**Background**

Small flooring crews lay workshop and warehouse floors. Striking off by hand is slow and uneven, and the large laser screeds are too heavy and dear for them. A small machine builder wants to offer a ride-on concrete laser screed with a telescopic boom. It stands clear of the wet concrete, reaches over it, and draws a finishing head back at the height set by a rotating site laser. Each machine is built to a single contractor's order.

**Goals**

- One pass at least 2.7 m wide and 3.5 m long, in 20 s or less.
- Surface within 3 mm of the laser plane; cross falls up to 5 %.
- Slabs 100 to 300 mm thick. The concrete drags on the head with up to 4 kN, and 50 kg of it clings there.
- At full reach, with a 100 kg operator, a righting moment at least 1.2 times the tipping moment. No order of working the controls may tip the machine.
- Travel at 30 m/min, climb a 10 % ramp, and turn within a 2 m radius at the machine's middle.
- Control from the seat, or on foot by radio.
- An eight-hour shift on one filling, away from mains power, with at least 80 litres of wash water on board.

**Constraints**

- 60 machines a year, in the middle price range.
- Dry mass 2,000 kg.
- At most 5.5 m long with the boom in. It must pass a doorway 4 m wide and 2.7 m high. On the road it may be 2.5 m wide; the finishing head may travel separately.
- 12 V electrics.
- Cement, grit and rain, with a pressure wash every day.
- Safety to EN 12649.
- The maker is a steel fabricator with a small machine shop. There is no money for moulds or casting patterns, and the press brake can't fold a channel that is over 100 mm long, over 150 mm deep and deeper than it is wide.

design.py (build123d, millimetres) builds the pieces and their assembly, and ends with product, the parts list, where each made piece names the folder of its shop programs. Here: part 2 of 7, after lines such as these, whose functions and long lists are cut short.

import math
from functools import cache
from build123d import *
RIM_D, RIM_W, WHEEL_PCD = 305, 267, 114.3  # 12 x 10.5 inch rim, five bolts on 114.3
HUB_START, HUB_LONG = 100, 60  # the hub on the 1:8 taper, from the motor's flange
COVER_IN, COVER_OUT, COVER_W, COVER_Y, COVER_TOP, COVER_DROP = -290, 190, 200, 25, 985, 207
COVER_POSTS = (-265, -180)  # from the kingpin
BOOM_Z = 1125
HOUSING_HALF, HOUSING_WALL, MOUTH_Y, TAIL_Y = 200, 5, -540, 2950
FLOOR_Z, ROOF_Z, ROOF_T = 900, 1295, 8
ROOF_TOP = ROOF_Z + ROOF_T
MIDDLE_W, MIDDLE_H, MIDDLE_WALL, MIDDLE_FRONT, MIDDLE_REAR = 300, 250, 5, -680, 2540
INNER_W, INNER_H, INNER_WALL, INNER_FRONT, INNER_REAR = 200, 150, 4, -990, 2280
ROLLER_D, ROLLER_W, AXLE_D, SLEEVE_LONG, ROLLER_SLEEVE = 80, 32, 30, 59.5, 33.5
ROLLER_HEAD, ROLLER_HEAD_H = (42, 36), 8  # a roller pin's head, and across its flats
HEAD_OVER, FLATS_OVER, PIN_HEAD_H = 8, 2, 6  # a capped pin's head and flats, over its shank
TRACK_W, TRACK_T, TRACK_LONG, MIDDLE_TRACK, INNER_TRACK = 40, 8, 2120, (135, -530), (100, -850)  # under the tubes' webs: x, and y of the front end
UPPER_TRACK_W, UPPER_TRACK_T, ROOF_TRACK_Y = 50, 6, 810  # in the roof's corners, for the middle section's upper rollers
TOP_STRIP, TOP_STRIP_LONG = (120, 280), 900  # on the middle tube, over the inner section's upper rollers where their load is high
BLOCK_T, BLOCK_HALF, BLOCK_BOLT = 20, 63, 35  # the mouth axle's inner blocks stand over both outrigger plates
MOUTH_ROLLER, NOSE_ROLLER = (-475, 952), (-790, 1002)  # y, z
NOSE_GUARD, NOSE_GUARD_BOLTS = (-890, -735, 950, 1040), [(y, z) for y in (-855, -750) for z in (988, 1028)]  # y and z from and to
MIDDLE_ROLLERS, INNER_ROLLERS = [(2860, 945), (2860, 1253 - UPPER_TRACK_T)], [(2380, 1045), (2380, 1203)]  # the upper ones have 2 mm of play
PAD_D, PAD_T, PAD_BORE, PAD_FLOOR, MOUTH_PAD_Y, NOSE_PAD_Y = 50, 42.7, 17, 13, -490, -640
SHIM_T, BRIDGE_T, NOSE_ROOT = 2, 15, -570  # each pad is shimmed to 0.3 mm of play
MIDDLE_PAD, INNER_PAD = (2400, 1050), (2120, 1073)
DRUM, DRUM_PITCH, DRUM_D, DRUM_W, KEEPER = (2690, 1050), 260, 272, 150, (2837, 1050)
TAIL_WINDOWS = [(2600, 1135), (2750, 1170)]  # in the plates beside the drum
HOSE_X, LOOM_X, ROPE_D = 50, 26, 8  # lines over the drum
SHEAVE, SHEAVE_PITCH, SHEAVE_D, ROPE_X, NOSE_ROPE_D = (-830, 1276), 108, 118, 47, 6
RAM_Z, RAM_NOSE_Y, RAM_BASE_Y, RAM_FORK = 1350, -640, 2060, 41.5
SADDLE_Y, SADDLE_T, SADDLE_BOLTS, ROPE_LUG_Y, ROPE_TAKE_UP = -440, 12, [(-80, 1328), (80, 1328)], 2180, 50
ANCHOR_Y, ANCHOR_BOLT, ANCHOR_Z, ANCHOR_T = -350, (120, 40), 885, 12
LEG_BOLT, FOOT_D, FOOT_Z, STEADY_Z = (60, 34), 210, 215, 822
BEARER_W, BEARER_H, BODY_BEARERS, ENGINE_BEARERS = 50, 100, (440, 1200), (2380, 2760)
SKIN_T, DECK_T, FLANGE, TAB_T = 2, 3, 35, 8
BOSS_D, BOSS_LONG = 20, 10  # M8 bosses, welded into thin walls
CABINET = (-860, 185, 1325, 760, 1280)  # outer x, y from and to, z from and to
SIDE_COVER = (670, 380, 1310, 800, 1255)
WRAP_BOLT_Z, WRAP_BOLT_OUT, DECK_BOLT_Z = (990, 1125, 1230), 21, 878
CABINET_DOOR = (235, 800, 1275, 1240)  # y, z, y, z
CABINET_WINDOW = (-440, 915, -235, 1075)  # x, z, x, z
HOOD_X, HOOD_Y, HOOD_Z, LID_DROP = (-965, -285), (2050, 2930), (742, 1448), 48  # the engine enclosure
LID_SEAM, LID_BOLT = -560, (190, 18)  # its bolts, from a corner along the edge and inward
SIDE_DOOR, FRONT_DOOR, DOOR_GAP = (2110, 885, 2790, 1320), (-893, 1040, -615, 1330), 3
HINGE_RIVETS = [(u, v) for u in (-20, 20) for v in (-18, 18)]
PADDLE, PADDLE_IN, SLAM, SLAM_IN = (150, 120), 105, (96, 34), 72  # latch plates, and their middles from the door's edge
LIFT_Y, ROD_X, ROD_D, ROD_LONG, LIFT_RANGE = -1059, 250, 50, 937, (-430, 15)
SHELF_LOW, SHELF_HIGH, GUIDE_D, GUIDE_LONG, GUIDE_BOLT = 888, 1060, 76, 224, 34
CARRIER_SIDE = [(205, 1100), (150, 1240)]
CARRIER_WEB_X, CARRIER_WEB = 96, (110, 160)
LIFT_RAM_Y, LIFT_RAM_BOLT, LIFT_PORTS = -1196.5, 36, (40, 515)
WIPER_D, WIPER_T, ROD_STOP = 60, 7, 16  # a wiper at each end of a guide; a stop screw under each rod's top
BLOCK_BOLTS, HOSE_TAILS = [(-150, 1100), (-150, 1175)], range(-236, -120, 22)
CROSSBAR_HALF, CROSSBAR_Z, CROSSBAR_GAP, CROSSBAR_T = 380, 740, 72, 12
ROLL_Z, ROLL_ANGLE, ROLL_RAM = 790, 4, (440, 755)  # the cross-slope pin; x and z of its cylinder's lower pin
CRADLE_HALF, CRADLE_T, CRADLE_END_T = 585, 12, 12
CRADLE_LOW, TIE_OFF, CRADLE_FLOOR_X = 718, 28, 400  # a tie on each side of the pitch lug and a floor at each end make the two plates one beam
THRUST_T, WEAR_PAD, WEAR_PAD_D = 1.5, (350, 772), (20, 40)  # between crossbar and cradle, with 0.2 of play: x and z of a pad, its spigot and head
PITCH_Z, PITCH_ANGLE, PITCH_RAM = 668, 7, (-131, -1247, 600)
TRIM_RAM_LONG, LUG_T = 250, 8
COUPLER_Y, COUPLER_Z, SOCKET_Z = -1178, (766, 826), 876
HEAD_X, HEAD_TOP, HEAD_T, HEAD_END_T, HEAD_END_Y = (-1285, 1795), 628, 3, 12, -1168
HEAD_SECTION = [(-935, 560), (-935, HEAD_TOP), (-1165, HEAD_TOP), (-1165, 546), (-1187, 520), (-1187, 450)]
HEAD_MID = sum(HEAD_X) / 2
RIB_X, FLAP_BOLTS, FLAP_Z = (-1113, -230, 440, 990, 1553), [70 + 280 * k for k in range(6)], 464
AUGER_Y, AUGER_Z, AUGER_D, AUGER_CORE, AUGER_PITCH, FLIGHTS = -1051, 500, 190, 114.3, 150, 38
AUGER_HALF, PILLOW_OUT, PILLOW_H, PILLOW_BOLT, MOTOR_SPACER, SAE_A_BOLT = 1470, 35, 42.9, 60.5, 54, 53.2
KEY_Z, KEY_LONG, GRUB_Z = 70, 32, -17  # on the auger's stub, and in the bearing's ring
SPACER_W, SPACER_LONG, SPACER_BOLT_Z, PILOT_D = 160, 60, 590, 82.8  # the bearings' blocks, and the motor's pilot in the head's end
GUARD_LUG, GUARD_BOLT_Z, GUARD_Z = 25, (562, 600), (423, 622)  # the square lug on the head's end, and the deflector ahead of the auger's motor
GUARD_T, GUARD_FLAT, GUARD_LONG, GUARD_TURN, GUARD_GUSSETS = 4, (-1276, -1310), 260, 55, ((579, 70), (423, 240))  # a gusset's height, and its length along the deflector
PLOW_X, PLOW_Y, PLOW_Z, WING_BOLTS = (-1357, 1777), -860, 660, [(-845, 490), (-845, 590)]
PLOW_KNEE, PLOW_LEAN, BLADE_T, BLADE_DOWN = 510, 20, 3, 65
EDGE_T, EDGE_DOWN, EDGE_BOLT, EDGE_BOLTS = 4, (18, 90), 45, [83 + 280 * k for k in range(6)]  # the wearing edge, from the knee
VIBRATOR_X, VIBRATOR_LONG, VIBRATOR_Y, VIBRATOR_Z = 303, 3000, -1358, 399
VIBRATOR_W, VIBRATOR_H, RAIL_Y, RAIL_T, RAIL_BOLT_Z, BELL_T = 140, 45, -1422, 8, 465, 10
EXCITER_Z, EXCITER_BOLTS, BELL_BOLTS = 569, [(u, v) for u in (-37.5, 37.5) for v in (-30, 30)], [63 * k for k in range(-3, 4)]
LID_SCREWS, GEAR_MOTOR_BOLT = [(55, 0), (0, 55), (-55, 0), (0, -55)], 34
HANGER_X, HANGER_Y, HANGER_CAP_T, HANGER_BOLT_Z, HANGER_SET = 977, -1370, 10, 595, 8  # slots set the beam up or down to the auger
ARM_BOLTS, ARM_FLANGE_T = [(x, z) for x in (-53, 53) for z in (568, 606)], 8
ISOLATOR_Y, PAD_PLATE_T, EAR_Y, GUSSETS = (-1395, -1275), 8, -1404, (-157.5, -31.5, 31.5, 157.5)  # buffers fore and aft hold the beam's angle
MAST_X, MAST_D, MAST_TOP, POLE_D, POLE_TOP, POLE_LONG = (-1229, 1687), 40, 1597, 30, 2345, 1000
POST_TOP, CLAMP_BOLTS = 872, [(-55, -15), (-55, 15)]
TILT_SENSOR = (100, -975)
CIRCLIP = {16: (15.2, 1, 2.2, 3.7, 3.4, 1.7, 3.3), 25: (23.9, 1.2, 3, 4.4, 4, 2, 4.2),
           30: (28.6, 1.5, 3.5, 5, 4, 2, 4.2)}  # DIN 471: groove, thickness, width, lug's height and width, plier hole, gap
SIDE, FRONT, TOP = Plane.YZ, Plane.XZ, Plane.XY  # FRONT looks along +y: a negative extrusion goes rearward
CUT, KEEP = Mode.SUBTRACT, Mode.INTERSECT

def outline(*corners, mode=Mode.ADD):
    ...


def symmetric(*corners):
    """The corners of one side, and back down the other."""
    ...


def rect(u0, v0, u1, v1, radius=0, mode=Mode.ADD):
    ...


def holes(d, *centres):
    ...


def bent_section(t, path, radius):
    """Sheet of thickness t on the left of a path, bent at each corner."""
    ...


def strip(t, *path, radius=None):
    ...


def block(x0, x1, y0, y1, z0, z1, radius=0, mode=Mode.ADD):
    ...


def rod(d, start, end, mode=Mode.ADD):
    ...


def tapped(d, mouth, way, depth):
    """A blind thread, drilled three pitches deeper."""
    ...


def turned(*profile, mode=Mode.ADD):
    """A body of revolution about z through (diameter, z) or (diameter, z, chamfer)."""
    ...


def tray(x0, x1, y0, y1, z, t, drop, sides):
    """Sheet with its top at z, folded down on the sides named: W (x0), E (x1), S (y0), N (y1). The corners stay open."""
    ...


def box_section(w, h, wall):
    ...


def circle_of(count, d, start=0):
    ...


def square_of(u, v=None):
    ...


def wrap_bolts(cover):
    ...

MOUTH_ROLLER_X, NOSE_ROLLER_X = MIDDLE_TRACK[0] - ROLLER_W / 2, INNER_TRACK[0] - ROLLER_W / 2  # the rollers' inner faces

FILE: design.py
def make_wheel_hub():
    with BuildPart() as part:
        turned((38, 0, 0.5), (66, 0, 1), (66, 40), (146, 40, 1), (146, 54, 1), (70, 54), (70, HUB_LONG, 1), (38 - HUB_LONG / 8, HUB_LONG))
        block(0, 22, -4, 4, 0, HUB_LONG, mode=CUT)
        for x, y in circle_of(5, WHEEL_PCD):
            rod(12, (x, y, 40), (x, y, 54), CUT)
    return part.part


def steering_cover(hole_side):
    half, low = COVER_W / 2, COVER_TOP - COVER_DROP
    with BuildPart() as part:
        tray(COVER_IN, COVER_OUT, -half, half, COVER_TOP, SKIN_T, COVER_DROP, "EN" if hole_side > 0 else "ES")
        rod(54, (5, 0, low + 120), (5, hole_side * half, low + 120), CUT)
        for x in COVER_POSTS:
            rod(9, (x, 0, COVER_TOP - SKIN_T), (x, 0, COVER_TOP), CUT)
    return part.part


def make_cover_wall():
    """The cover's plain side is welded in: the brake can't fold so deep a channel."""
    end, low, top = COVER_OUT - SKIN_T, COVER_TOP - COVER_DROP, COVER_TOP - SKIN_T
    with BuildPart() as part:
        with BuildSketch(FRONT):
            outline((COVER_IN, low), (end, low), (end, top, SKIN_T), (COVER_IN, top))
        extrude(amount=SKIN_T / 2, both=True)
    return part.part


def make_steering_cover_a():
    return steering_cover(1)


def make_steering_cover_b():
    return steering_cover(-1)


def make_foot():
    with BuildPart() as part:
        Cylinder(FOOT_D / 2, 10, align=(Align.CENTER, Align.CENTER, Align.MIN))
        rod(12, (0, 0, 0), (0, 0, 10), CUT)
    return part.part


def make_foot_boss():
    with BuildPart() as part:
        turned((24, 0, 1), (70, 0, 1), (70, 40, 8), (24, 40, 1))
    return part.part


# Boom

def make_middle_tube():
    with BuildPart() as part:
        with BuildSketch(FRONT.offset(-MIDDLE_FRONT)):
            box_section(MIDDLE_W, MIDDLE_H, MIDDLE_WALL)
        extrude(amount=MIDDLE_FRONT - MIDDLE_REAR)
        rod(9, (-MIDDLE_W, NOSE_PAD_Y, 0), (MIDDLE_W, NOSE_PAD_Y, 0), CUT)
        rod(9, (0, NOSE_PAD_Y, 0), (0, NOSE_PAD_Y, MIDDLE_H), CUT)
        y, z = MIDDLE_PAD
        rod(BOSS_D, (-MIDDLE_W, y, z - BOOM_Z), (MIDDLE_W, y, z - BOOM_Z), CUT)
    return part.part


def make_inner_tube():
    with BuildPart() as part:
        with BuildSketch(FRONT.offset(-INNER_FRONT)):
            box_section(INNER_W, INNER_H, INNER_WALL)
        extrude(amount=INNER_FRONT - INNER_REAR)
        y, z = INNER_PAD
        rod(BOSS_D, (-INNER_W, y, z - BOOM_Z), (INNER_W, y, z - BOOM_Z), CUT)
    return part.part


def make_track():
    with BuildPart() as part:
        block(-TRACK_W / 2, TRACK_W / 2, 0, TRACK_LONG, -TRACK_T, 0)
    return part.part


def make_roof_track():
    with BuildPart() as part:
        block(-UPPER_TRACK_W / 2, UPPER_TRACK_W / 2, 0, TRACK_LONG, -UPPER_TRACK_T, 0)
    return part.part


def make_top_strip():
    with BuildPart() as part:
        block(-UPPER_TRACK_W / 2, UPPER_TRACK_W / 2, 0, TOP_STRIP_LONG, 0, UPPER_TRACK_T)
    return part.part


def make_axle_block():
    """With the housing's wall it holds the mouth axle on both sides of a roller. It is bolted in after the tail rollers have passed."""
    floor, z = FLOOR_Z + HOUSING_WALL, MOUTH_ROLLER[1]
    with BuildPart() as part:
        with BuildSketch(SIDE):
            outline(*symmetric((BLOCK_HALF, floor), (BLOCK_HALF, floor + 16, 8), (28, z + 35, 20)))
            holes(AXLE_D + 0.25, (0, z))
        extrude(amount=BLOCK_T / 2, both=True)
        for y in (-BLOCK_BOLT, BLOCK_BOLT):
            tapped(8, (0, y, floor), UP, 18)
    return part.part


def make_nose_plate():
    with BuildPart() as part:
        with BuildSketch(SIDE):
            outline((NOSE_ROOT, 1012, 8), (NOSE_ROOT, 1280, 8), (-790, 1280, 10), (-885, 1010, 30), (-865, 955, 20), (-715, 955, 20), (-665, 1012, 20))
            holes(AXLE_D + 0.25, NOSE_ROLLER)
            holes(10, (NOSE_PAD_Y, BOOM_Z))
            holes(8, *NOSE_GUARD_BOLTS)
        extrude(amount=5, both=True)
    return part.part


NOSE_GUARD_X = MIDDLE_W / 2 + 10 + SKIN_T


def make_nose_guard():
    """Bottom up. It shields the nose rollers, and its front scrapes the inner section's tracks."""
    y0, y1, z0, z1 = NOSE_GUARD
    with BuildPart() as part:
        tray(-NOSE_GUARD_X, NOSE_GUARD_X, y0, y1, 0, SKIN_T, z1 - z0, "WES")
        with BuildSketch(SIDE):
            SlotCenterPoint((NOSE_ROLLER[0], z0 - z1), (NOSE_ROLLER[0], z0 - NOSE_ROLLER[1]), 44)
            with Locations(*[(y, z0 - z) for y, z in NOSE_GUARD_BOLTS]):
                Circle(4.5)
        extrude(amount=NOSE_GUARD_X, both=True, mode=CUT)
    return part.part


def make_nose_bridge():
    """It leads the cylinder's force from the lugs to the tube's sides."""
    with BuildPart() as part:
        with BuildSketch():
            rect(-MIDDLE_W / 2, MIDDLE_FRONT, MIDDLE_W / 2, NOSE_ROOT)
            holes(24, (0, NOSE_PAD_Y))
        extrude(amount=BRIDGE_T)
    return part.part


SHEAVE_KEEPER = (SHEAVE[0] - SHEAVE_D / 2 - 7, SHEAVE[1])
ROPE_HIGH, ROPE_LOW = SHEAVE[1] + SHEAVE_PITCH / 2, SHEAVE[1] - SHEAVE_PITCH / 2
RETURN_HIGH, RETURN_LOW = DRUM[1] + DRUM_PITCH / 2, DRUM[1] - DRUM_PITCH / 2


def make_sheave_keeper():
    """It stands 2 from the sheaves' rims, so that a slack rope stays in its groove."""
    half = ROPE_X + ROLLER_W / 2
    with BuildPart() as part:
        rod(10, (0, 0, -half), (0, 0, half))
    return part.part


def make_nose_lug():
    top, (y, z) = BOOM_Z + MIDDLE_H / 2 + BRIDGE_T, SHEAVE
    with BuildPart() as part:
        with BuildSketch(SIDE):
            outline((NOSE_ROOT, top), (NOSE_ROOT, top + 20, 8), (-600, RAM_Z + 32, 20), (-680, RAM_Z + 32, 20), (y - 30, z + 30, 20), (y - 82, z + 14, 10), (y - 82, z - 14, 10), (y - 30, z - 36, 20),
                    (MIDDLE_FRONT - 20, z - 36), (MIDDLE_FRONT - 8, top))
            holes(AXLE_D + 0.25, SHEAVE)
            holes(25, (RAM_NOSE_Y, RAM_Z))
            holes(10.3, SHEAVE_KEEPER)
        extrude(amount=5, both=True)
    return part.part


def make_ram_lug():
    with BuildPart() as part:
        with BuildSketch(SIDE):
            outline((-70, ROOF_TOP), (110, ROOF_TOP), (110, ROOF_TOP + 12), (20, RAM_Z + 32, 20), (-30, RAM_Z + 32, 20), (-70, ROOF_TOP + 12))
            holes(25, (0, RAM_Z))
        extrude(amount=5, both=True)
    return part.part


def make_ram_saddle():
    with BuildPart() as part:
        with BuildSketch(FRONT):
            outline(*symmetric((100, ROOF_TOP), (100, RAM_Z, 6)))
            holes(60.4, (0, RAM_Z))
            holes(13, (-ROPE_X, ROPE_HIGH), (ROPE_X, ROPE_HIGH))
            holes(10, *SADDLE_BOLTS)
        extrude(amount=-SADDLE_T)
    return part.part


def make_saddle_cap():
    """With the saddle it holds the barrel's front all round: the rod then buckles at 55 kN, three times the relief valve's force."""
    with BuildPart() as part:
        with BuildSketch(FRONT):
            outline(*symmetric((66, RAM_Z), (66, ROOF_TOP + 9, 4), (96, ROOF_TOP + 9, 4), (96, RAM_Z + 15, 12), (30, RAM_Z + 52, 20)))
            holes(60.4, (0, RAM_Z))
            holes(11, *SADDLE_BOLTS)
        extrude(amount=-8)
    return part.part


def tail_plate(end, half, rollers, lap, drum=None):
    """Lapped inside a boom tube's end, it carries the tail rollers."""
    (y, low), (_, high) = rollers
    with BuildPart() as part:
        with BuildSketch(SIDE):
            outline((end - lap, BOOM_Z - half, 10), (end + 15, BOOM_Z - half), (y - 45, low - 32, 15), (y + 38, low - 32, 20),
                    (y + 38, high + 32, 20), (y - 45, high + 32, 15), (end + 15, BOOM_Z + half), (end - lap, BOOM_Z + half, 10))
            holes(20.25, *rollers)
            if drum:
                holes(AXLE_D + 0.25, drum)
                holes(9, KEEPER)
                holes(100, *TAIL_WINDOWS)
        extrude(amount=5, both=True)
    return part.part


def make_middle_tail_plate():
    return tail_plate(MIDDLE_REAR, 112, MIDDLE_ROLLERS, 100, DRUM)


def make_inner_tail_plate():
    return tail_plate(INNER_REAR, 64, INNER_ROLLERS, 100)


def make_rope_lug():
    with BuildPart() as part:
        with BuildSketch(FRONT):
            outline(*symmetric((16, 0), (16, 38, 6)))
            holes(12, (0, ROPE_LOW - BOOM_Z - INNER_H / 2))
        extrude(amount=-12)
    return part.part


def make_rope_bar():
    with BuildPart() as part:
        with BuildSketch(FRONT):
            Rectangle(36, INNER_H - 2 * INNER_WALL)
            holes(12, (0, RETURN_HIGH - BOOM_Z))
        extrude(amount=25)
    return part.part


def make_anchor_rail():
    """Under the housing's floor, from the anchor's bolts out to the side wall."""
    x, y = ANCHOR_BOLT
    with BuildPart() as part:
        with BuildSketch():
            rect(x - 20, -62, HOUSING_HALF, 108, 5)
            holes(10, (x, -y), (x, y))
        extrude(amount=(FLOOR_Z - ANCHOR_Z) / 2, both=True)
    return part.part


def make_anchor_plate():
    x, y = ANCHOR_BOLT
    with BuildPart() as part:
        with BuildSketch():
            RectangleRounded(2 * x + 40, 2 * y + 36, 10)
            holes(12, *square_of(x, y))
        extrude(amount=-ANCHOR_T)
    return part.part


def make_anchor_lug():
    with BuildPart() as part:
        with BuildSketch(FRONT):
            outline(*symmetric((65, ANCHOR_Z), (65, FLOOR_Z + 5), (18, RETURN_LOW + 22, 10)))
            holes(12, (0, RETURN_LOW))
        extrude(amount=7.5, both=True)
    return part.part


def make_roller():
    with BuildPart() as part:
        turned((34, 0, 0.5), (50, 0), (52, 1), (ROLLER_D, 1, 1.5), (ROLLER_D, ROLLER_W - 1, 1.5), (52, ROLLER_W - 1), (50, ROLLER_W), (34, ROLLER_W, 0.5))
    return part.part


def spanner_flats(d, flats, z0, z1):
    """Two flats, by which a spanner holds the pin while its nut or bolt is tightened."""
    for side in (-1, 1):
        block(-d, d, side * flats / 2, side * d, z0, z1, mode=CUT)


def make_roller_pin():
    (head, flats), under = ROLLER_HEAD, ROLLER_W + 0.4
    with BuildPart() as part:
        turned((0, -36), (20, -36, 1.5), (20, 0), (AXLE_D - 0.05, 0, 0.5), (AXLE_D - 0.05, under), (head, under), (head, under + ROLLER_HEAD_H, 1), (0, under + ROLLER_HEAD_H))
        spanner_flats(head, flats, under, under + ROLLER_HEAD_H)
    return part.part


def groove(width, root, z, outside):
    """A round-bottomed rope groove."""
    with Locations((0, 0, z)):
        Torus(root / 2 + width / 2, width / 2, mode=CUT)
    turned((root + width, z - width / 2), (outside + 2, z - width / 2), (outside + 2, z + width / 2), (root + width, z + width / 2), mode=CUT)


def make_sheave():
    with BuildPart() as part:
        turned((34, 0, 0.5), (52, 0, 0.5), (52, 7), (SHEAVE_D, 7, 0.5), (SHEAVE_D, ROLLER_W - 7, 0.5), (52, ROLLER_W - 7), (52, ROLLER_W, 0.5), (34, ROLLER_W, 0.5))
        groove(NOSE_ROPE_D + 1, SHEAVE_PITCH - NOSE_ROPE_D - 0.5, ROLLER_W / 2, SHEAVE_D)
    return part.part


def make_drum():
    half = DRUM_W / 2
    with BuildPart() as part:
        turned((34, -half, 0.5), (DRUM_D, -half, 1), (DRUM_D, half, 1), (34, half, 0.5))
        groove(ROPE_D + 1, DRUM_PITCH - ROPE_D - 0.5, 0, DRUM_D)
        for side in (-1, 1):
            for z, width in ((side * HOSE_X, 23), (side * LOOM_X, 15)):
                turned((DRUM_PITCH - width, z - width / 2), (DRUM_D + 2, z - width / 2), (DRUM_D + 2, z + width / 2), (DRUM_PITCH - width, z + width / 2), mode=CUT)
    return part.part


KEEPER_HALF = MIDDLE_W / 2 - MIDDLE_WALL - 10


def make_drum_keeper():
    """Between the tail plates, it keeps rope, hoses and looms in their grooves."""
    with BuildPart() as part:
        rod(16, (0, 0, -KEEPER_HALF), (0, 0, KEEPER_HALF))
        for side in (-1, 1):
            tapped(8, (0, 0, side * KEEPER_HALF), (0, 0, -side), 18)
    return part.part


def tube(d, wall, long):
    with BuildPart() as part:
        with BuildSketch():
            Circle(d / 2)
            Circle(d / 2 - wall, mode=CUT)
        extrude(amount=long)
    return part.part


MOUTH_SLEEVE = HOUSING_HALF - HOUSING_WALL - MOUTH_ROLLER_X - ROLLER_W - 0.5


def sleeve(long):
    return tube(40, (40 - AXLE_D - 0.5) / 2, long)


def make_sleeve():
    return sleeve(SLEEVE_LONG)


def make_roller_sleeve():
    return sleeve(ROLLER_SLEEVE)


def make_mouth_sleeve():
    return sleeve(MOUTH_SLEEVE)


def make_nose_sleeve():
    return sleeve(2 * NOSE_ROLLER_X - 0.5)


def headed_pin(d, grip):
    """Head under z = 0, and a DIN 471 groove beyond the grip."""
    root, thick = CIRCLIP[d][:2]
    shank, start, end = d - 0.05, grip + 0.2, grip + thick + 0.3
    with BuildPart() as part:
        turned((0, -5), (d + 8, -5, 1), (d + 8, 0), (shank, 0), (shank, start), (root, start), (root, end), (shank, end), (shank, end + 4, 1), (0, end + 4))
    return part.part


def bolted_pin(d, grip):
    """Head under z = 0. Its cap is drawn tight on its end, so that the plates aren't pinched."""
    with BuildPart() as part:
        turned((0, -PIN_HEAD_H), (d + HEAD_OVER, -PIN_HEAD_H, 1), (d + HEAD_OVER, 0), (d - 0.05, 0), (d - 0.05, grip, 1), (0, grip))
        spanner_flats(d + HEAD_OVER, d + FLATS_OVER, -PIN_HEAD_H, 0)
        tapped(10, (0, 0, grip), DOWN, PIN_THREAD)
    return part.part


def make_pin_cap():
    return tube(38, 13.5, CAP_T)


PIN_THREAD, CAP_T = 19, 5
GRIP = {"Mouth axle": (30, 2 * HOUSING_HALF), "Nose axle": (30, MIDDLE_W + 20), "Drum axle": (30, MIDDLE_W - 2 * MIDDLE_WALL), "Sheave pin": (30, 2 * ROPE_X + ROLLER_W + 0.4),
        "Ram pin": (25, RAM_FORK + 20), "Roll pin": (30, 214.4), "Pitch pin": (20, CRADLE_END_T + 1 + 2 * LUG_T), "Fork pin": (16, 28)}


def make_mouth_axle():
    return bolted_pin(*GRIP["Mouth axle"])


def make_nose_axle():
    return bolted_pin(*GRIP["Nose axle"])


def make_drum_axle():
    return bolted_pin(*GRIP["Drum axle"])


def make_sheave_pin():
    return headed_pin(*GRIP["Sheave pin"])


def make_ram_pin():
    return bolted_pin(*GRIP["Ram pin"])


def make_roll_pin():
    return bolted_pin(*GRIP["Roll pin"])


def make_pitch_pin():
    return bolted_pin(*GRIP["Pitch pin"])


def make_fork_pin():
    return headed_pin(*GRIP["Fork pin"])


def make_mouth_pad():
    with BuildPart() as part:
        turned((0, 0), (PAD_D, 0, 1), (PAD_D, PAD_T, 4), (0, PAD_T))
        tapped(8, (0, 0, 0), (0, 0, 1), 28)
    return part.part


def make_pad_shim():
    return tube(PAD_D, (PAD_D - 9) / 2, SHIM_T)


def make_tail_pad():
    with BuildPart() as part:
        turned((9, 0), (PAD_D, 0, 1), (PAD_D, PAD_T, 4), (PAD_BORE, PAD_T), (PAD_BORE, PAD_FLOOR), (9, PAD_FLOOR))
    return part.part


# Carrier, lift frame and cradle

def carrier_outline(foot):
    knee, top = CARRIER_SIDE
    outline(*symmetric((knee[0], foot), knee, (*top, 3)))


def make_carrier_back():
    with BuildPart() as part:
        with BuildSketch(FRONT):
            carrier_outline(SHELF_LOW)
            rect(-80, BOOM_Z - 40, 80, BOOM_Z + 40, 15, CUT)
        extrude(amount=10)
    return part.part


def make_carrier_front():
    with BuildPart() as part:
        with BuildSketch(FRONT):
            carrier_outline(SHELF_LOW + 12)
            rect(-80, BOOM_Z - 40, 80, BOOM_Z + 40, 15, CUT)
            holes(BOSS_D, *BLOCK_BOLTS)
        extrude(amount=5)
    return part.part


def make_carrier_web():
    with BuildPart() as part:
        with BuildSketch(SIDE):
            rect(-CARRIER_WEB[0], 0, 0, CARRIER_WEB[1])
        extrude(amount=3, both=True)
    return part.part


def make_carrier_cap():
    knee, top = CARRIER_SIDE
    with BuildPart() as part:
        with BuildSketch(FRONT):
            strip(3, (-knee[0], knee[1]), (-top[0], top[1]), top, knee)
        extrude(amount=125)
    return part.part


def make_lower_shelf():
    tongue = LIFT_RAM_Y - LIFT_Y
    with BuildPart() as part:
        with BuildSketch():
            outline(*symmetric((ROD_X + 62, 59, 25), (ROD_X + 62, -62, 25), (95, -62, 20), (58, tongue - 55, 12)))
            holes(GUIDE_D + 0.3, (-ROD_X, 0), (ROD_X, 0))
            holes(62.4, (0, tongue))
            holes(8, *[(s * ROD_X + u, v) for s in (-1, 1) for u, v in square_of(GUIDE_BOLT)], *[(u, tongue + v) for u, v in square_of(LIFT_RAM_BOLT)])
        extrude(amount=12)
    return part.part


def make_upper_shelf():
    with BuildPart() as part:
        with BuildSketch():
            outline(*symmetric((ROD_X + 52, 59, 45), (ROD_X + 52, -51, 45)))
            holes(GUIDE_D + 0.3, (-ROD_X, 0), (ROD_X, 0))
        extrude(amount=10)
    return part.part


def make_guide_tube():
    seat, top = WIPER_T + 41, GUIDE_LONG
    with BuildPart() as part:
        turned((WIPER_D, 0, 0.5), (116, 0, 1), (116, 12, 1), (GUIDE_D, 12), (GUIDE_D, top, 1.5), (WIPER_D, top, 0.5), (WIPER_D, top - WIPER_T), (55, top - WIPER_T, 0.5), (55, top - seat), (52, top - seat),
               (52, seat), (55, seat), (55, WIPER_T, 0.5), (WIPER_D, WIPER_T))
        for x, y in square_of(GUIDE_BOLT):
            rod(9, (x, y, 0), (x, y, 12), CUT)
    return part.part


def make_guide_rod():
    with BuildPart() as part:
        turned((0, 0), (ROD_D, 0, 1), (ROD_D, ROD_LONG, 2), (0, ROD_LONG))
        tapped(16, (0, 0, 0), (0, 0, 1), 34)
        tapped(8, (0, -ROD_D / 2, ROD_LONG - ROD_STOP), BACK, 18)
    return part.part


def make_crossbar_web():
    with BuildPart() as part:
        with BuildSketch(FRONT):
            RectangleRounded(2 * CROSSBAR_HALF, 100, 6)
            holes(34, (0, 0))
            holes(WEAR_PAD_D[0], *[(side * WEAR_PAD[0], WEAR_PAD[1] - ROLL_Z) for side in (-1, 1)])
        extrude(amount=CROSSBAR_T / 2, both=True)
    return part.part


def crossbar_plate(hole):
    with BuildPart() as part:
        with BuildSketch():
            Rectangle(2 * CROSSBAR_HALF - 12, CROSSBAR_GAP)
            holes(hole, (-ROD_X, 0), (ROD_X, 0))
        extrude(amount=CROSSBAR_T)
    return part.part


def make_crossbar_top():
    return crossbar_plate(ROD_D + 0.25)


def make_crossbar_bottom():
    return crossbar_plate(17.5)


def make_roll_post():
    x, z, foot = ROLL_RAM[0], ROLL_RAM[1] + TRIM_RAM_LONG, CROSSBAR_Z + 94
    with BuildPart() as part:
        with BuildSketch(FRONT):
            outline((316, foot), (374, foot), (385, z - 60), (x - 30, z - 14, 12), (x + 15, z - 14, 12), (x + 15, z + 15, 12), (x - 70, z + 30, 30), (316, z - 40, 30))
            holes(16, (x, z))
        extrude(amount=LUG_T / 2, both=True)
    return part.part


def make_cradle_plate():
    with BuildPart() as part:
        with BuildSketch(FRONT):
            outline(*symmetric((CRADLE_HALF, CRADLE_LOW - ROLL_Z), (CRADLE_HALF, 20), (180, 38)))
            holes(AXLE_D, (0, 0))
            holes(28, *[(s * ROLL_RAM[0], ROLL_RAM[1] - ROLL_Z) for s in (-1, 1)])  # the fork pin goes in here
        extrude(amount=CRADLE_T / 2, both=True)
    return part.part


def make_cradle_end():
    with BuildPart() as part:
        with BuildSketch(SIDE):
            outline((-1212, 738, 10), (-1212, 902, 10), (-1144, 902, 10), (-1125, 825, 10), (-992, 825, 10), (-992, 712, 10),
                    (AUGER_Y + 22, PITCH_Z - 27, 20), (AUGER_Y - 22, PITCH_Z - 27, 20), (-1135, 738, 10))
            holes(23, (AUGER_Y, PITCH_Z))
            holes(20, *[(COUPLER_Y, z) for z in (*COUPLER_Z, SOCKET_Z)])
        extrude(amount=CRADLE_END_T / 2, both=True)
    return part.part


def make_roll_lug():
    x, z = ROLL_RAM
    with BuildPart() as part:
        with BuildSketch(FRONT):
            outline((CRADLE_HALF, z - 32), (CRADLE_HALF, z + 45), (x + 40, z + 14), (x - 15, z + 14, 12), (x - 15, z - 15, 12))
            holes(16, ROLL_RAM)
        extrude(amount=LUG_T / 2, both=True)
    return part.part


CROSSBAR_OUT = CROSSBAR_GAP / 2 + CROSSBAR_T
CRADLE_OFF = CROSSBAR_OUT + THRUST_T + 0.2 + CRADLE_T / 2  # from the guide rods to the middle of a cradle plate
CRADLE_OUT = CRADLE_OFF + CRADLE_T / 2


def make_cradle_tie():
    """Under the crossbar, from one cradle plate to the other: it leads the pitch moment into both."""
    with BuildPart() as part:
        with BuildSketch(SIDE):
            outline(*symmetric((CRADLE_OUT, CRADLE_LOW), (CRADLE_OUT, ROLL_Z), (CRADLE_OUT + 8, ROLL_Z), (CRADLE_OUT + 30, CRADLE_LOW - 10, 30), (CRADLE_OUT - 5, CRADLE_LOW - 56, 30)))
        extrude(amount=LUG_T / 2, both=True)
    return part.part


def make_cradle_floor():
    with BuildPart() as part:
        with BuildSketch():
            rect(CRADLE_FLOOR_X, 4 - CRADLE_OUT, CRADLE_HALF, CRADLE_OUT - 4)
        extrude(amount=-4)
    return part.part


def make_wear_pad():
    spigot, head = WEAR_PAD_D[0] + 0.1, WEAR_PAD_D[1]
    with BuildPart() as part:
        turned((0, -10), (spigot, -10, 1), (spigot, 0), (head, 0), (head, THRUST_T, 0.5), (0, THRUST_T))
    return part.part


def make_upper_pitch_lug():
    root, y, z = LIFT_Y - CRADLE_OUT, PITCH_RAM[1], PITCH_RAM[2] + TRIM_RAM_LONG
    with BuildPart() as part:
        with BuildSketch(SIDE):
            outline((root, CRADLE_LOW + 6), (root, 824), (y + 65, z + 28, 25), (y + 15, z + 28, 25), (y - 15, z + 13, 12), (y - 15, z - 14, 12), (y + 26, z - 14, 12))
            holes(16, (y, z))
        extrude(amount=LUG_T / 2, both=True)
    return part.part


def make_lower_pitch_lug():
    """A rib over the hood, which leads the cylinder's force into the plow beam."""
    (rear, top, front), (_, y, z), beam = HEAD_SECTION[:3], PITCH_RAM, PLOW_Y - 40
    with BuildPart() as part:
        with BuildSketch(SIDE):
            outline((rear[0], 590), top, front, (front[0], 552), (y - 15, z - 15, 12), (y - 15, z + 13, 12), (y + 35, z + 12, 10), (front[0] - 10, PLOW_Z + 18, 25), (beam, PLOW_Z + 18), (beam, PLOW_Z - 25))
            holes(16, (y, z))
        extrude(amount=LUG_T / 2, both=True)
    return part.part


# Head

HALF_HEAD = (HEAD_X[1] - HEAD_X[0]) / 2
PILLOW_X = [HEAD_MID + s * (AUGER_HALF + PILLOW_OUT) for s in (-1, 1)]
TILT_BOLTS = [(TILT_SENSOR[0] + u, TILT_SENSOR[1]) for u in (-38, 38)]

def head_hood(half):
    start, face = HEAD_X[0] + half * HALF_HEAD, HEAD_SECTION[-1][0]
    with BuildPart() as part:
        with BuildSketch(SIDE.offset(start)):
            strip(HEAD_T, *HEAD_SECTION)
        extrude(amount=HALF_HEAD)
        for v in (-PILLOW_BOLT, PILLOW_BOLT):
            rod(15, (PILLOW_X[half], AUGER_Y + v, HEAD_TOP - HEAD_T), (PILLOW_X[half], AUGER_Y + v, HEAD_TOP), CUT)
        for x in FLAP_BOLTS:
            rod(6.6, (start + x, face, FLAP_Z), (start + x, face + HEAD_T, FLAP_Z), CUT)
        for x, z in ARM_BOLTS:
            x += VIBRATOR_X + (2 * half - 1) * HANGER_X
            rod(9, (x, HEAD_SECTION[2][0], z), (x, HEAD_SECTION[2][0] + HEAD_T, z), CUT)
        for x, y in TILT_BOLTS if half == 0 else ():
            rod(6.6, (x, y, HEAD_TOP - HEAD_T), (x, y, HEAD_TOP), CUT)
    return part.part


def make_right_hood():
    return head_hood(0)


def make_left_hood():
    return head_hood(1)


def make_flap():
    with BuildPart() as part:
        with BuildSketch(FRONT):
            rect(2, 425, HALF_HEAD - 2, 480)
            holes(7, *[(x, FLAP_Z) for x in FLAP_BOLTS])
        extrude(amount=5)
    return part.part


def make_hood_rib():
    rear, top, front, knee, flare = *HEAD_SECTION[:3], *HEAD_SECTION[3:5]
    beam = PLOW_Y - 40
    with BuildPart() as part:
        with BuildSketch(SIDE):
            outline((rear[0], 590), top, front, (*knee, HEAD_T + 0.5), flare, (flare[0], 490), (flare[0] - 12, 490), (flare[0] - 12, 526, 8), (front[0] - 14, 552, 8),
                    (front[0] - 14, HEAD_TOP + 16, 16), (-1000, HEAD_TOP + 16), (beam, PLOW_Z + 20), (beam, PLOW_Z - 25))
        extrude(amount=3, both=True)
    return part.part


def make_pivot_rib():
    rear, top, front = HEAD_SECTION[:3]
    beam = PLOW_Y - 40
    with BuildPart() as part:
        with BuildSketch(SIDE):
            outline((rear[0], 590), top, front, (front[0], 552), (front[0] - 14, 556), (front[0] - 14, HEAD_TOP + 14, 16), (AUGER_Y - 22, PITCH_Z + 27, 20), (AUGER_Y + 22, PITCH_Z + 27, 20),
                    (-990, PITCH_Z + 5, 30), (beam, PLOW_Z + 20), (beam, PLOW_Z - 25))
            holes(20, (AUGER_Y, PITCH_Z))
        extrude(amount=LUG_T / 2, both=True)
    return part.part


def make_head_end():
    with BuildPart() as part:
        with BuildSketch(SIDE):
            outline((HEAD_END_Y, HEAD_TOP + 3, 6), (-932, HEAD_TOP + 3, 6), (-932, 540, 10), (-985, 440, 8), (-1150, 440, 8), (-1190, 470, 8), (-1190, 522, 8), (HEAD_END_Y, 548, 8))
            holes(PILOT_D, (AUGER_Y, AUGER_Z))
            rect(AUGER_Y - 28, 430, AUGER_Y + 28, AUGER_Z, mode=CUT)  # the auger goes in from below
            holes(12, (AUGER_Y - SAE_A_BOLT, AUGER_Z), (AUGER_Y + SAE_A_BOLT, AUGER_Z))
            holes(17.5, (AUGER_Y, SPACER_BOLT_Z))
        extrude(amount=HEAD_END_T / 2, both=True)
    return part.part


GUARD_X, GUARD_Y = HEAD_X[0] - HEAD_END_T / 2, HEAD_END_Y - GUARD_LUG
GUARD_WAY = Vector(-1, 0).rotate(Axis.Z, GUARD_TURN)


def make_guard_lug():
    half = GUARD_LUG / 2
    with BuildPart() as part:
        block(-half, half, -half, half, GUARD_BOLT_Z[0] - 10, GUARD_BOLT_Z[1] + 10)
        for z in GUARD_BOLT_Z:
            rod(8, (0, -half, z), (0, half, z), CUT)
    return part.part


def make_motor_guard():
    start, knee = GUARD_FLAT
    tip = Vector(knee, GUARD_Y) + GUARD_WAY * GUARD_LONG
    with BuildPart() as part:
        with BuildSketch(TOP.offset(GUARD_Z[0])):
            strip(GUARD_T, (start, GUARD_Y), (knee, GUARD_Y), (tip.X, tip.Y))
        extrude(amount=GUARD_Z[1] - GUARD_Z[0])
        for z in GUARD_BOLT_Z:
            rod(9, (GUARD_X, GUARD_Y - GUARD_T, z), (GUARD_X, GUARD_Y, z), CUT)
    return part.part


def guard_gusset(z, long):
    """In the angle between the deflector and its flange."""
    knee = Vector(GUARD_FLAT[1] + GUARD_T * math.tan(math.radians(GUARD_TURN / 2)), GUARD_Y - GUARD_T)
    tip = knee + GUARD_WAY * long
    toe = tip + GUARD_WAY.rotate(Axis.Z, 90) * 8
    with BuildPart() as part:
        with BuildSketch(TOP.offset(z)):
            outline((GUARD_FLAT[0], knee.Y), (knee.X, knee.Y, GUARD_T + 1), (tip.X, tip.Y), (toe.X, toe.Y), (GUARD_FLAT[0], knee.Y - 12))
        extrude(amount=GUARD_T)
    return part.part


def make_guard_gusset():
    return guard_gusset(*GUARD_GUSSETS[0])


def make_guard_foot():
    return guard_gusset(*GUARD_GUSSETS[1])


def make_plow_beam():
    with BuildPart() as part:
        with BuildSketch(SIDE):
            box_section(80, 50, 3)
        extrude(amount=PLOW_X[1] - PLOW_X[0])
    return part.part


HALF_PLOW = (PLOW_X[1] - PLOW_X[0]) / 2
PLOW_LEG = Pos(0, PLOW_Y + 40, PLOW_KNEE) * Rot(PLOW_LEAN, 0, 0)


def make_plow_blade():
    y, foot = PLOW_Y + 40, (PLOW_LEG * Pos(0, 0, -BLADE_DOWN)).position
    with BuildPart() as part:
        with BuildSketch(SIDE):
            strip(BLADE_T, (y, PLOW_Z + 12), (y, PLOW_KNEE), (foot.Y, foot.Z))
        extrude(amount=HALF_PLOW)
        for x in EDGE_BOLTS:
            rod(9, *[(PLOW_LEG * Pos(x, v, -EDGE_BOLT)).position for v in (-1, BLADE_T + 1)], CUT)
    return part.part


def make_plow_gusset():
    """Under the beam, it backs the blade down to the wearing edge."""
    back, front, under = PLOW_Y + 40, PLOW_Y - 34, PLOW_Z - 25
    tip, toe = [(PLOW_LEG * Pos(0, v, 5 - BLADE_DOWN)).position for v in (0, -15)]
    with BuildPart() as part:
        with BuildSketch(SIDE):
            outline((back, under), (back, PLOW_KNEE), (tip.Y, tip.Z), (toe.Y, toe.Z, 5), (front, under - 30, 15), (front, under))
        extrude(amount=2, both=True)
    return part.part


def make_plow_edge():
    """Its slots set it to the auger, and take up its wear."""
    with BuildPart() as part:
        with BuildSketch(FRONT):
            rect(1, -EDGE_DOWN[1], HALF_PLOW - 1, -EDGE_DOWN[0], 3)
            with Locations(*[(x, -EDGE_BOLT) for x in EDGE_BOLTS]):
                SlotCenterToCenter(16, 9, rotation=90, mode=CUT)
        extrude(amount=-EDGE_T)
    return part.part


def make_plow_end():
    with BuildPart() as part:
        with BuildSketch(SIDE):
            outline((PLOW_Y - 44, PLOW_Z + 29, 6), (PLOW_Y + 52, PLOW_Z + 29, 6), (PLOW_Y + 66, 468, 6), (PLOW_Y - 10, 468, 6), (PLOW_Y - 44, 620, 10))
            holes(11, *WING_BOLTS)
        extrude(amount=4, both=True)
    return part.part


def make_plow_wing():
    with BuildPart() as part:
        with BuildSketch(SIDE):
            outline((-880, 699, 25), (-720, 699, 15), (-720, 465, 15), (-865, 465, 10), (-880, 500, 15))
            holes(11, *WING_BOLTS)
        extrude(amount=2.5, both=True)
    return part.part


def make_plow_extension():
    with BuildPart() as part:
        with BuildSketch(FRONT):
            outline((0, 445), (0, 610), (-180, 510, 5), (-180, 445, 5))
        extrude(amount=2.5, both=True)
    return part.part


def make_auger_tube():
    return tube(AUGER_CORE, 3, 2 * AUGER_HALF)


FLIGHT_T, FLIGHT_RISE = 5, 5.3  # the plate, with 3 to wear away, and its thickness measured along the axis
FLIGHT_TURNS = 0.495  # half a turn, less the gap for the weld


def helical_band(r0, r1, z0, z1, turns):
    with BuildPart() as part:
        with BuildLine() as path:
            Helix(AUGER_PITCH, turns * AUGER_PITCH, (r0 + r1) / 2)
        with BuildSketch(FRONT):
            rect(r0, z0, r1, z1)
        sweep(path=path.line, is_frenet=True)
    return part.part


def make_auger_flight():
    return helical_band(AUGER_CORE / 2 + 0.2, AUGER_D / 2, 0, FLIGHT_RISE, FLIGHT_TURNS)


def make_auger_stub():
    with BuildPart() as part:
        turned((0, -12), (96, -12), (96, -30), (AUGER_CORE - 6.2, -30, 1), (AUGER_CORE - 6.2, 0), (AUGER_CORE, 0), (AUGER_CORE, 4, 1), (40, 4), (40, 13, 0.5),
               (30, 13), (30, 53, 1), (25, 53), (25, 88, 1), (0, 88))
        with BuildSketch(SIDE.offset(8.5)):
            with Locations((0, KEY_Z)):
                SlotOverall(KEY_LONG, 8, rotation=90)
        extrude(amount=5, mode=CUT)
    return part.part


def make_motor_spacer():
    with BuildPart() as part:
        turned((72, -8, 0.5), (PILOT_D - 0.2, -8, 1), (PILOT_D - 0.2, 0), (132, 0, 1), (132, MOTOR_SPACER, 1), (82.6, MOTOR_SPACER, 1), (82.6, MOTOR_SPACER - 8), (72, MOTOR_SPACER - 8))  # SAE A pilot
        for y in (-SAE_A_BOLT, SAE_A_BOLT):
            rod(13.5, (0, y, 0), (0, y, MOTOR_SPACER), CUT)
    return part.part


SPACER_H = HEAD_TOP - HEAD_T - AUGER_Z - PILLOW_H
SPACER_BOLT_X = HALF_HEAD - AUGER_HALF - PILLOW_OUT  # from the head's end to the bearing


def make_bearing_spacer():
    """A block, bolted to the head's end at x = 0, that takes the auger's weight and thrust."""
    with BuildPart() as part:
        block(-SPACER_LONG, 0, -SPACER_W / 2, SPACER_W / 2, 0, SPACER_H)
        for y in (-PILLOW_BOLT, PILLOW_BOLT):
            rod(15, (-SPACER_BOLT_X, y, 0), (-SPACER_BOLT_X, y, SPACER_H), CUT)
        tapped(16, (0, 0, SPACER_BOLT_Z - AUGER_Z - PILLOW_H), RIGHT, 40)
    return part.part


def make_vibrator_beam():
    with BuildPart() as part:
        with BuildSketch(SIDE):
            box_section(VIBRATOR_W, VIBRATOR_H, 3)
        extrude(amount=VIBRATOR_LONG / 2, both=True)
        for x in (-HANGER_X, HANGER_X):
            rod(9, (x, ISOLATOR_Y[0] - VIBRATOR_Y, 0), (x, ISOLATOR_Y[0] - VIBRATOR_Y, VIBRATOR_H), CUT)  # the front buffer's stud
    return part.part


def make_vibrator_cap():
    with BuildPart() as part:
        with BuildSketch(SIDE):
            RectangleRounded(VIBRATOR_W - 2, VIBRATOR_H - 2, 5)
            holes(5, (50, 0))  # vent
        extrude(amount=1.5, both=True)
    return part.part


def make_vibrator_lip():
    with BuildPart() as part:
        with BuildSketch(SIDE):
            strip(3, (0, 6), (62, 6), (86, 40))
        extrude(amount=VIBRATOR_LONG / 2 - 10, both=True)
    return part.part


BEAM_TOP = VIBRATOR_Z + VIBRATOR_H


def make_exciter_rail():
    with BuildPart() as part:
        with BuildSketch(FRONT):
            outline(*symmetric((BELL_BOLTS[-1] + 22, BEAM_TOP), (BELL_BOLTS[-1] + 22, BEAM_TOP + 40, 6)))
            holes(11, *[(x, RAIL_BOLT_Z) for x in BELL_BOLTS])
        extrude(amount=-RAIL_T)
    return part.part


def make_exciter_gusset():
    """From the rail across the beam's top to its rear wall."""
    front, rear = RAIL_Y + RAIL_T, VIBRATOR_Y + VIBRATOR_W / 2 - 6
    with BuildPart() as part:
        with BuildSketch(SIDE):
            outline((front, BEAM_TOP), (rear, BEAM_TOP), (rear, BEAM_TOP + 8), (front + 15, BEAM_TOP + 38, 10), (front, BEAM_TOP + 38))
        extrude(amount=3, both=True)
    return part.part


HANGER_BOLTS = (-50, 50)
ISOLATOR_Z = BEAM_TOP + PAD_PLATE_T
FOOT_UNDER = ISOLATOR_Z + 40


def make_hanger_rail():
    """An ear round a bolt of the hanger, with 4 of play: it catches the beam if a buffer tears."""
    with BuildPart() as part:
        with BuildSketch(FRONT):
            outline(*symmetric((18, BEAM_TOP), (18, BEAM_TOP + 40, 10)))
            holes(18, (0, RAIL_BOLT_Z))
        extrude(amount=-RAIL_T)
    return part.part


def make_buffer_plate():
    with BuildPart() as part:
        with BuildSketch():
            rect(-28, ISOLATOR_Y[0] - 24, 28, ISOLATOR_Y[1] + 24, 6)
            holes(8, *[(0, y) for y in ISOLATOR_Y])
        extrude(amount=PAD_PLATE_T)
    return part.part


def make_bell_plate():
    with BuildPart() as part:
        with BuildSketch(FRONT):
            outline(*symmetric((240, BEAM_TOP + 2), (240, 478, 8), (135, 492, 80), (68, 570, 60), (60, 636, 14)))
            holes(11, *[(x, RAIL_BOLT_Z) for x in BELL_BOLTS])
            holes(9, *[(u, EXCITER_Z + v) for u, v in EXCITER_BOLTS])
        extrude(amount=BELL_T)
    return part.part


def make_exciter_guard():
    with BuildPart() as part:
        with BuildSketch(SIDE):
            strip(2, (RAIL_Y - BELL_T, 616), (RAIL_Y - BELL_T, 695), (RAIL_Y + 25, 725), (RAIL_Y + 190, 725), radius=4)
        extrude(amount=135, both=True)
    return part.part


EXCITER_SEAT = 47 - 0.02  # N7 in steel, for a 6204 under a turning load


def make_exciter_housing():
    with BuildPart() as part:
        turned((40, 0), (124, 0, 1), (124, 80, 0.5), (96, 80, 0.5), (96, 20), (EXCITER_SEAT, 20, 0.5), (EXCITER_SEAT, 4), (40, 4))
        for x, y in EXCITER_BOLTS:
            tapped(8, (x, y, 0), (0, 0, 1), 12)
        for x, y in LID_SCREWS:
            tapped(6, (x, y, 80), (0, 0, -1), 14)
    return part.part


def make_exciter_lid():
    with BuildPart() as part:
        turned((EXCITER_SEAT, 77, 0.5), (95.9, 77, 0.5), (95.9, 80), (124, 80, 0.5), (124, 100, 1), (40, 100, 0.5), (40, 92), (EXCITER_SEAT, 92))
        for x, y in LID_SCREWS:
            rod(6.6, (x, y, 80), (x, y, 100), CUT)
        for x in (-GEAR_MOTOR_BOLT, GEAR_MOTOR_BOLT):
            tapped(6, (x, 0, 100), (0, 0, -1), 13)
    return part.part


def make_exciter_shaft():
    root, thick = CIRCLIP[25][:2]
    seat = 20 - 0.01  # g6: the load turns with the shaft, so the inner rings slide on and float
    with BuildPart() as part:
        turned((0, 4), (seat, 4, 0.5), (seat, 18), (28, 18), (28, 21), (25, 21), (25, 71), (root, 71), (root, 71.1 + thick), (25, 71.1 + thick), (25, 77.8, 0.5), (seat, 77.8), (seat, 96, 0.5), (0, 96))
        block(10.5, 15, -15, 15, 21, 78, mode=CUT)
        block(-12, 12, -2.5, 2.5, 88, 96, mode=CUT)  # the motor's tang
    return part.part


def make_eccentric():
    with BuildPart() as part:
        with BuildSketch() as seat:
            Circle(12.6)
            rect(10.6, -15, 15, 15, mode=CUT)
        with BuildSketch():
            Circle(45)
            rect(-50, 0, 50, 50, mode=CUT)
            Circle(24)
        extrude(amount=25)
        extrude(seat.sketch, amount=25, mode=CUT)
    return part.part


def make_hanger_foot():
    with BuildPart() as part:
        with BuildSketch(SIDE):
            strip(5, (RAIL_Y, BEAM_TOP + 6), (RAIL_Y, FOOT_UNDER), (ISOLATOR_Y[1] + 24, FOOT_UNDER))
        extrude(amount=75, both=True)
        for x, y in zip(HANGER_BOLTS, ISOLATOR_Y):
            rod(11, (x, RAIL_Y - 5, RAIL_BOLT_Z), (x, RAIL_Y, RAIL_BOLT_Z), CUT)
            rod(9, (0, y, FOOT_UNDER), (0, y, FOOT_UNDER + 5), CUT)
    return part.part


def make_hanger_plate():
    low, top, rear = FOOT_UNDER + 5, 624, HANGER_Y + 70
    with BuildPart() as part:
        with BuildSketch(TOP.offset(low)):
            strip(5, (46, rear), (46, HANGER_Y), (-46, HANGER_Y), (-46, rear))
        extrude(amount=top - low)
        with BuildSketch(SIDE):
            outline((rear, low + 20), (rear, top), (HANGER_Y + 22, top))
        extrude(amount=60, both=True, mode=CUT)
        with BuildSketch(FRONT.offset(-HANGER_Y)):
            with Locations((-22, HANGER_BOLT_Z), (22, HANGER_BOLT_Z)):
                SlotCenterToCenter(2 * HANGER_SET, 11, rotation=90)
        extrude(amount=5, mode=CUT)
    return part.part


def make_hanger_arm():
    with BuildPart() as part:
        with BuildSketch(FRONT):
            box_section(80, 70, 3)
        extrude(amount=HEAD_SECTION[2][0] - ARM_FLANGE_T - HANGER_Y - HANGER_CAP_T)
    return part.part


def make_arm_flange():
    with BuildPart() as part:
        with BuildSketch(FRONT):
            rect(-65, 549, 65, 625, 6)
            holes(9, *ARM_BOLTS)
        extrude(amount=ARM_FLANGE_T)
    return part.part


def make_hanger_cap():
    with BuildPart() as part:
        with BuildSketch(FRONT):
            rect(-40, 551, 40, 624, 6)
            holes(10, (-22, HANGER_BOLT_Z), (22, HANGER_BOLT_Z))
        extrude(amount=-HANGER_CAP_T)
    return part.part


# Masts, about the mast's foot, with +x outboard

def make_mast_post():
    high = POST_TOP - HEAD_TOP
    with BuildPart() as part:
        with BuildSketch():
            strip(4, (-108, -36), (-28, -36), (-28, 36), (-108, 36))
        extrude(amount=high)
        with BuildSketch(FRONT):
            outline((-108, 20), (-80, high), (-110, high))
        extrude(amount=40, both=True, mode=CUT)
    return part.part


def make_post_cap():
    with BuildPart() as part:
        with BuildSketch():
            rect(-82, -38, -26, 38, 6)
            holes(8, *CLAMP_BOLTS)
        extrude(amount=8)
    return part.part


def make_mast_clamp():
    with BuildPart() as part:
        with BuildSketch():
            outline((-75, -31, 6), (38, -31, 20), (38, 31, 20), (-75, 31, 6))
            holes(MAST_D + 0.3, (0, 0))
            holes(9, *CLAMP_BOLTS)
        extrude(amount=20)
        rod(8, (0, 0, 10), (40, 0, 10), CUT)
    return part.part


def make_mast_spigot():
    with BuildPart() as part:
        turned((22, 0), (MAST_D, 0), (MAST_D, 8), (MAST_D - 8.3, 8), (MAST_D - 8.3, 60, 2), (22, 60))
    return part.part


def make_mast():
    return tube(MAST_D, 4, MAST_TOP - HEAD_TOP - 8)


def make_mast_pole():
    return tube(POLE_D, 2, POLE_LONG)


def make_mast_collar():
    with BuildPart() as part:
        turned((MAST_D + 0.1, -18, 0.5), (56, -18, 1), (56, 28, 3), (POLE_D + 0.15, 28, 0.5), (POLE_D + 0.15, 0), (MAST_D + 0.1, 0))
        rod(8, (0, 0, 13), (30, 0, 13), CUT)
        rod(6, (0, 0, -9), (-30, 0, -9), CUT)
    return part.part


# Covers, tanks and controls

def wrap(cover):
    """Front, side and rear of a cover, with a flange on the housing at each end."""
    out, y0, y1, z0, z1 = cover
    way = int(math.copysign(1, out))
    wall = way * (HOUSING_HALF + SKIN_T)
    path = [(wall, y0 - FLANGE), (wall, y0), (out, y0), (out, y1), (wall, y1), (wall, y1 + FLANGE)]
    extrude(Pos(0, 0, z0) * bent_section(SKIN_T, path[::way], SKIN_T), z1 - z0, dir=(0, 0, 1))
    for y, z in wrap_bolts(cover):
        rod(6, (way * HOUSING_HALF, y, z), (wall, y, z), CUT)
    rod(7, (out - way * 60, y0, DECK_BOLT_Z), (out - way * 60, y1, DECK_BOLT_Z), CUT)


def door_fittings(door, latch_in, hinge_at_end):
    """The middles of a door's two hinges and of its latch."""
    u0, z0, u1, z1 = door
    hinged, free = (u1, u0 + latch_in) if hinge_at_end else (u0, u1 - latch_in)
    return [(hinged, z0 + 72), (hinged, z1 - 80)], (free, (z0 + z1) / 2)


def rivet_spots(door, latch_in, hinge_at_end):
    return [(u + a, z + b) for u, z in door_fittings(door, latch_in, hinge_at_end)[0] for a, b in HINGE_RIVETS]


def latch_rivets(plate):
    return [(s * (plate[0] / 2 - 8), 0) for s in (-1, 1)]


def doorway(door, hinge_at_end):
    rect(*door, 8)
    with Locations(*rivet_spots(door, 0, hinge_at_end)):
        Circle(2.6)


def door_leaf(plane, door, plate, latch_in, hinge_at_end):
    u0, z0, u1, z1 = door
    u, z = door_fittings(door, latch_in, hinge_at_end)[1]
    with BuildPart() as part:
        with BuildSketch(plane):
            rect(u0 + DOOR_GAP, z0 + DOOR_GAP, u1 - DOOR_GAP, z1 - DOOR_GAP, 6)
            rect(u - plate[0] / 2 + 17, z - plate[1] / 2 + 5, u + plate[0] / 2 - 17, z + plate[1] / 2 - 5, 4, CUT)
            holes(5.2, *rivet_spots(door, 0, hinge_at_end), *[(u + a, z + b) for a, b in latch_rivets(plate)])
        extrude(amount=SKIN_T / 2, both=True)
    return part.part


def make_cabinet():
    with BuildPart() as part:
        wrap(CABINET)
        with BuildSketch(SIDE.offset(CABINET[0])):
            doorway(CABINET_DOOR, True)
        extrude(amount=SKIN_T, mode=CUT)
        x0, z0, x1, z1 = CABINET_WINDOW
        with BuildSketch(FRONT.offset(-CABINET[1])):
            outline((x0, z0, 8), (x1, z0, 8), (x1, z1, 70), (x0, z1, 70))
        extrude(amount=-SKIN_T, mode=CUT)
    return part.part


def make_cabinet_top():
    with BuildPart() as part:
        with BuildSketch():
            outline((CABINET[0], CABINET[1], 4), (-HOUSING_HALF - 1, CABINET[1]), (-HOUSING_HALF - 1, CABINET[2]), (CABINET[0], CABINET[2], 4))
        extrude(amount=SKIN_T)
    return part.part


def make_cabinet_door():
    return door_leaf(SIDE, CABINET_DOOR, PADDLE, PADDLE_IN, True)


def make_side_door():
    return door_leaf(SIDE, SIDE_DOOR, PADDLE, PADDLE_IN, True)


def make_front_door():
    return door_leaf(FRONT, FRONT_DOOR, SLAM, SLAM_IN, False)


def latch_tongue(reach):
    with BuildPart() as part:
        with BuildSketch(FRONT):
            strip(2, (-14, -22), (reach - 24, -22), (reach - 24, -SKIN_T - 2), (reach + 16, -SKIN_T - 2))
        extrude(amount=11, both=True)
        rod(6.6, (0, 0, -25), (0, 0, -15), CUT)
    return part.part


def make_long_tongue():
    return latch_tongue(PADDLE_IN)


def make_short_tongue():
    return latch_tongue(SLAM_IN + 6)


def make_door_stop():
    """Behind a door's free edge: the latch's tongue draws the door against it."""
    with BuildPart() as part:
        with BuildSketch():
            RectangleRounded(40, 60, 5)
        extrude(amount=-SKIN_T)
    return part.part


def make_side_cover():
    with BuildPart() as part:
        wrap(SIDE_COVER)
    return part.part


LID_CORNERS = [Pos(x, y, HOOD_Z[1] + 1) * Rot(0, 0, turn) for (x, y), turn in zip([(x, y) for x in HOOD_X for y in HOOD_Y], (0, -90, 90, 180))]
LID_BOLTS = [tuple((corner * Pos(*spot)).position)[:2] for corner in LID_CORNERS for spot in (LID_BOLT, LID_BOLT[::-1])]
TAB_BOLT_Z = (FLOOR_Z - 128, FLOOR_Z + 128)


def make_enclosure_outer():
    (x0, x1), (y0, y1), (z0, z1) = HOOD_X, HOOD_Y, HOOD_Z
    with BuildPart() as part:
        with BuildSketch(TOP.offset(z0)):
            strip(SKIN_T, (x0, y1), (x0, y0), (x1, y0))
        extrude(amount=z1 - z0)
        with BuildSketch(SIDE.offset(x0)):
            doorway(SIDE_DOOR, True)
            with Locations(*[(y, TAB_BOLT_Z[0]) for y in ENGINE_BEARERS]):
                Circle(4.5)
        extrude(amount=SKIN_T, mode=CUT)
        with BuildSketch(FRONT.offset(-y0)):
            doorway(FRONT_DOOR, False)
            for z in range(842, 960, 18):
                rect(-928, z, -858, z + 9, 2)
                rect(-848, z, -830, z + 9, 2)
        extrude(amount=-SKIN_T, mode=CUT)
    return part.part
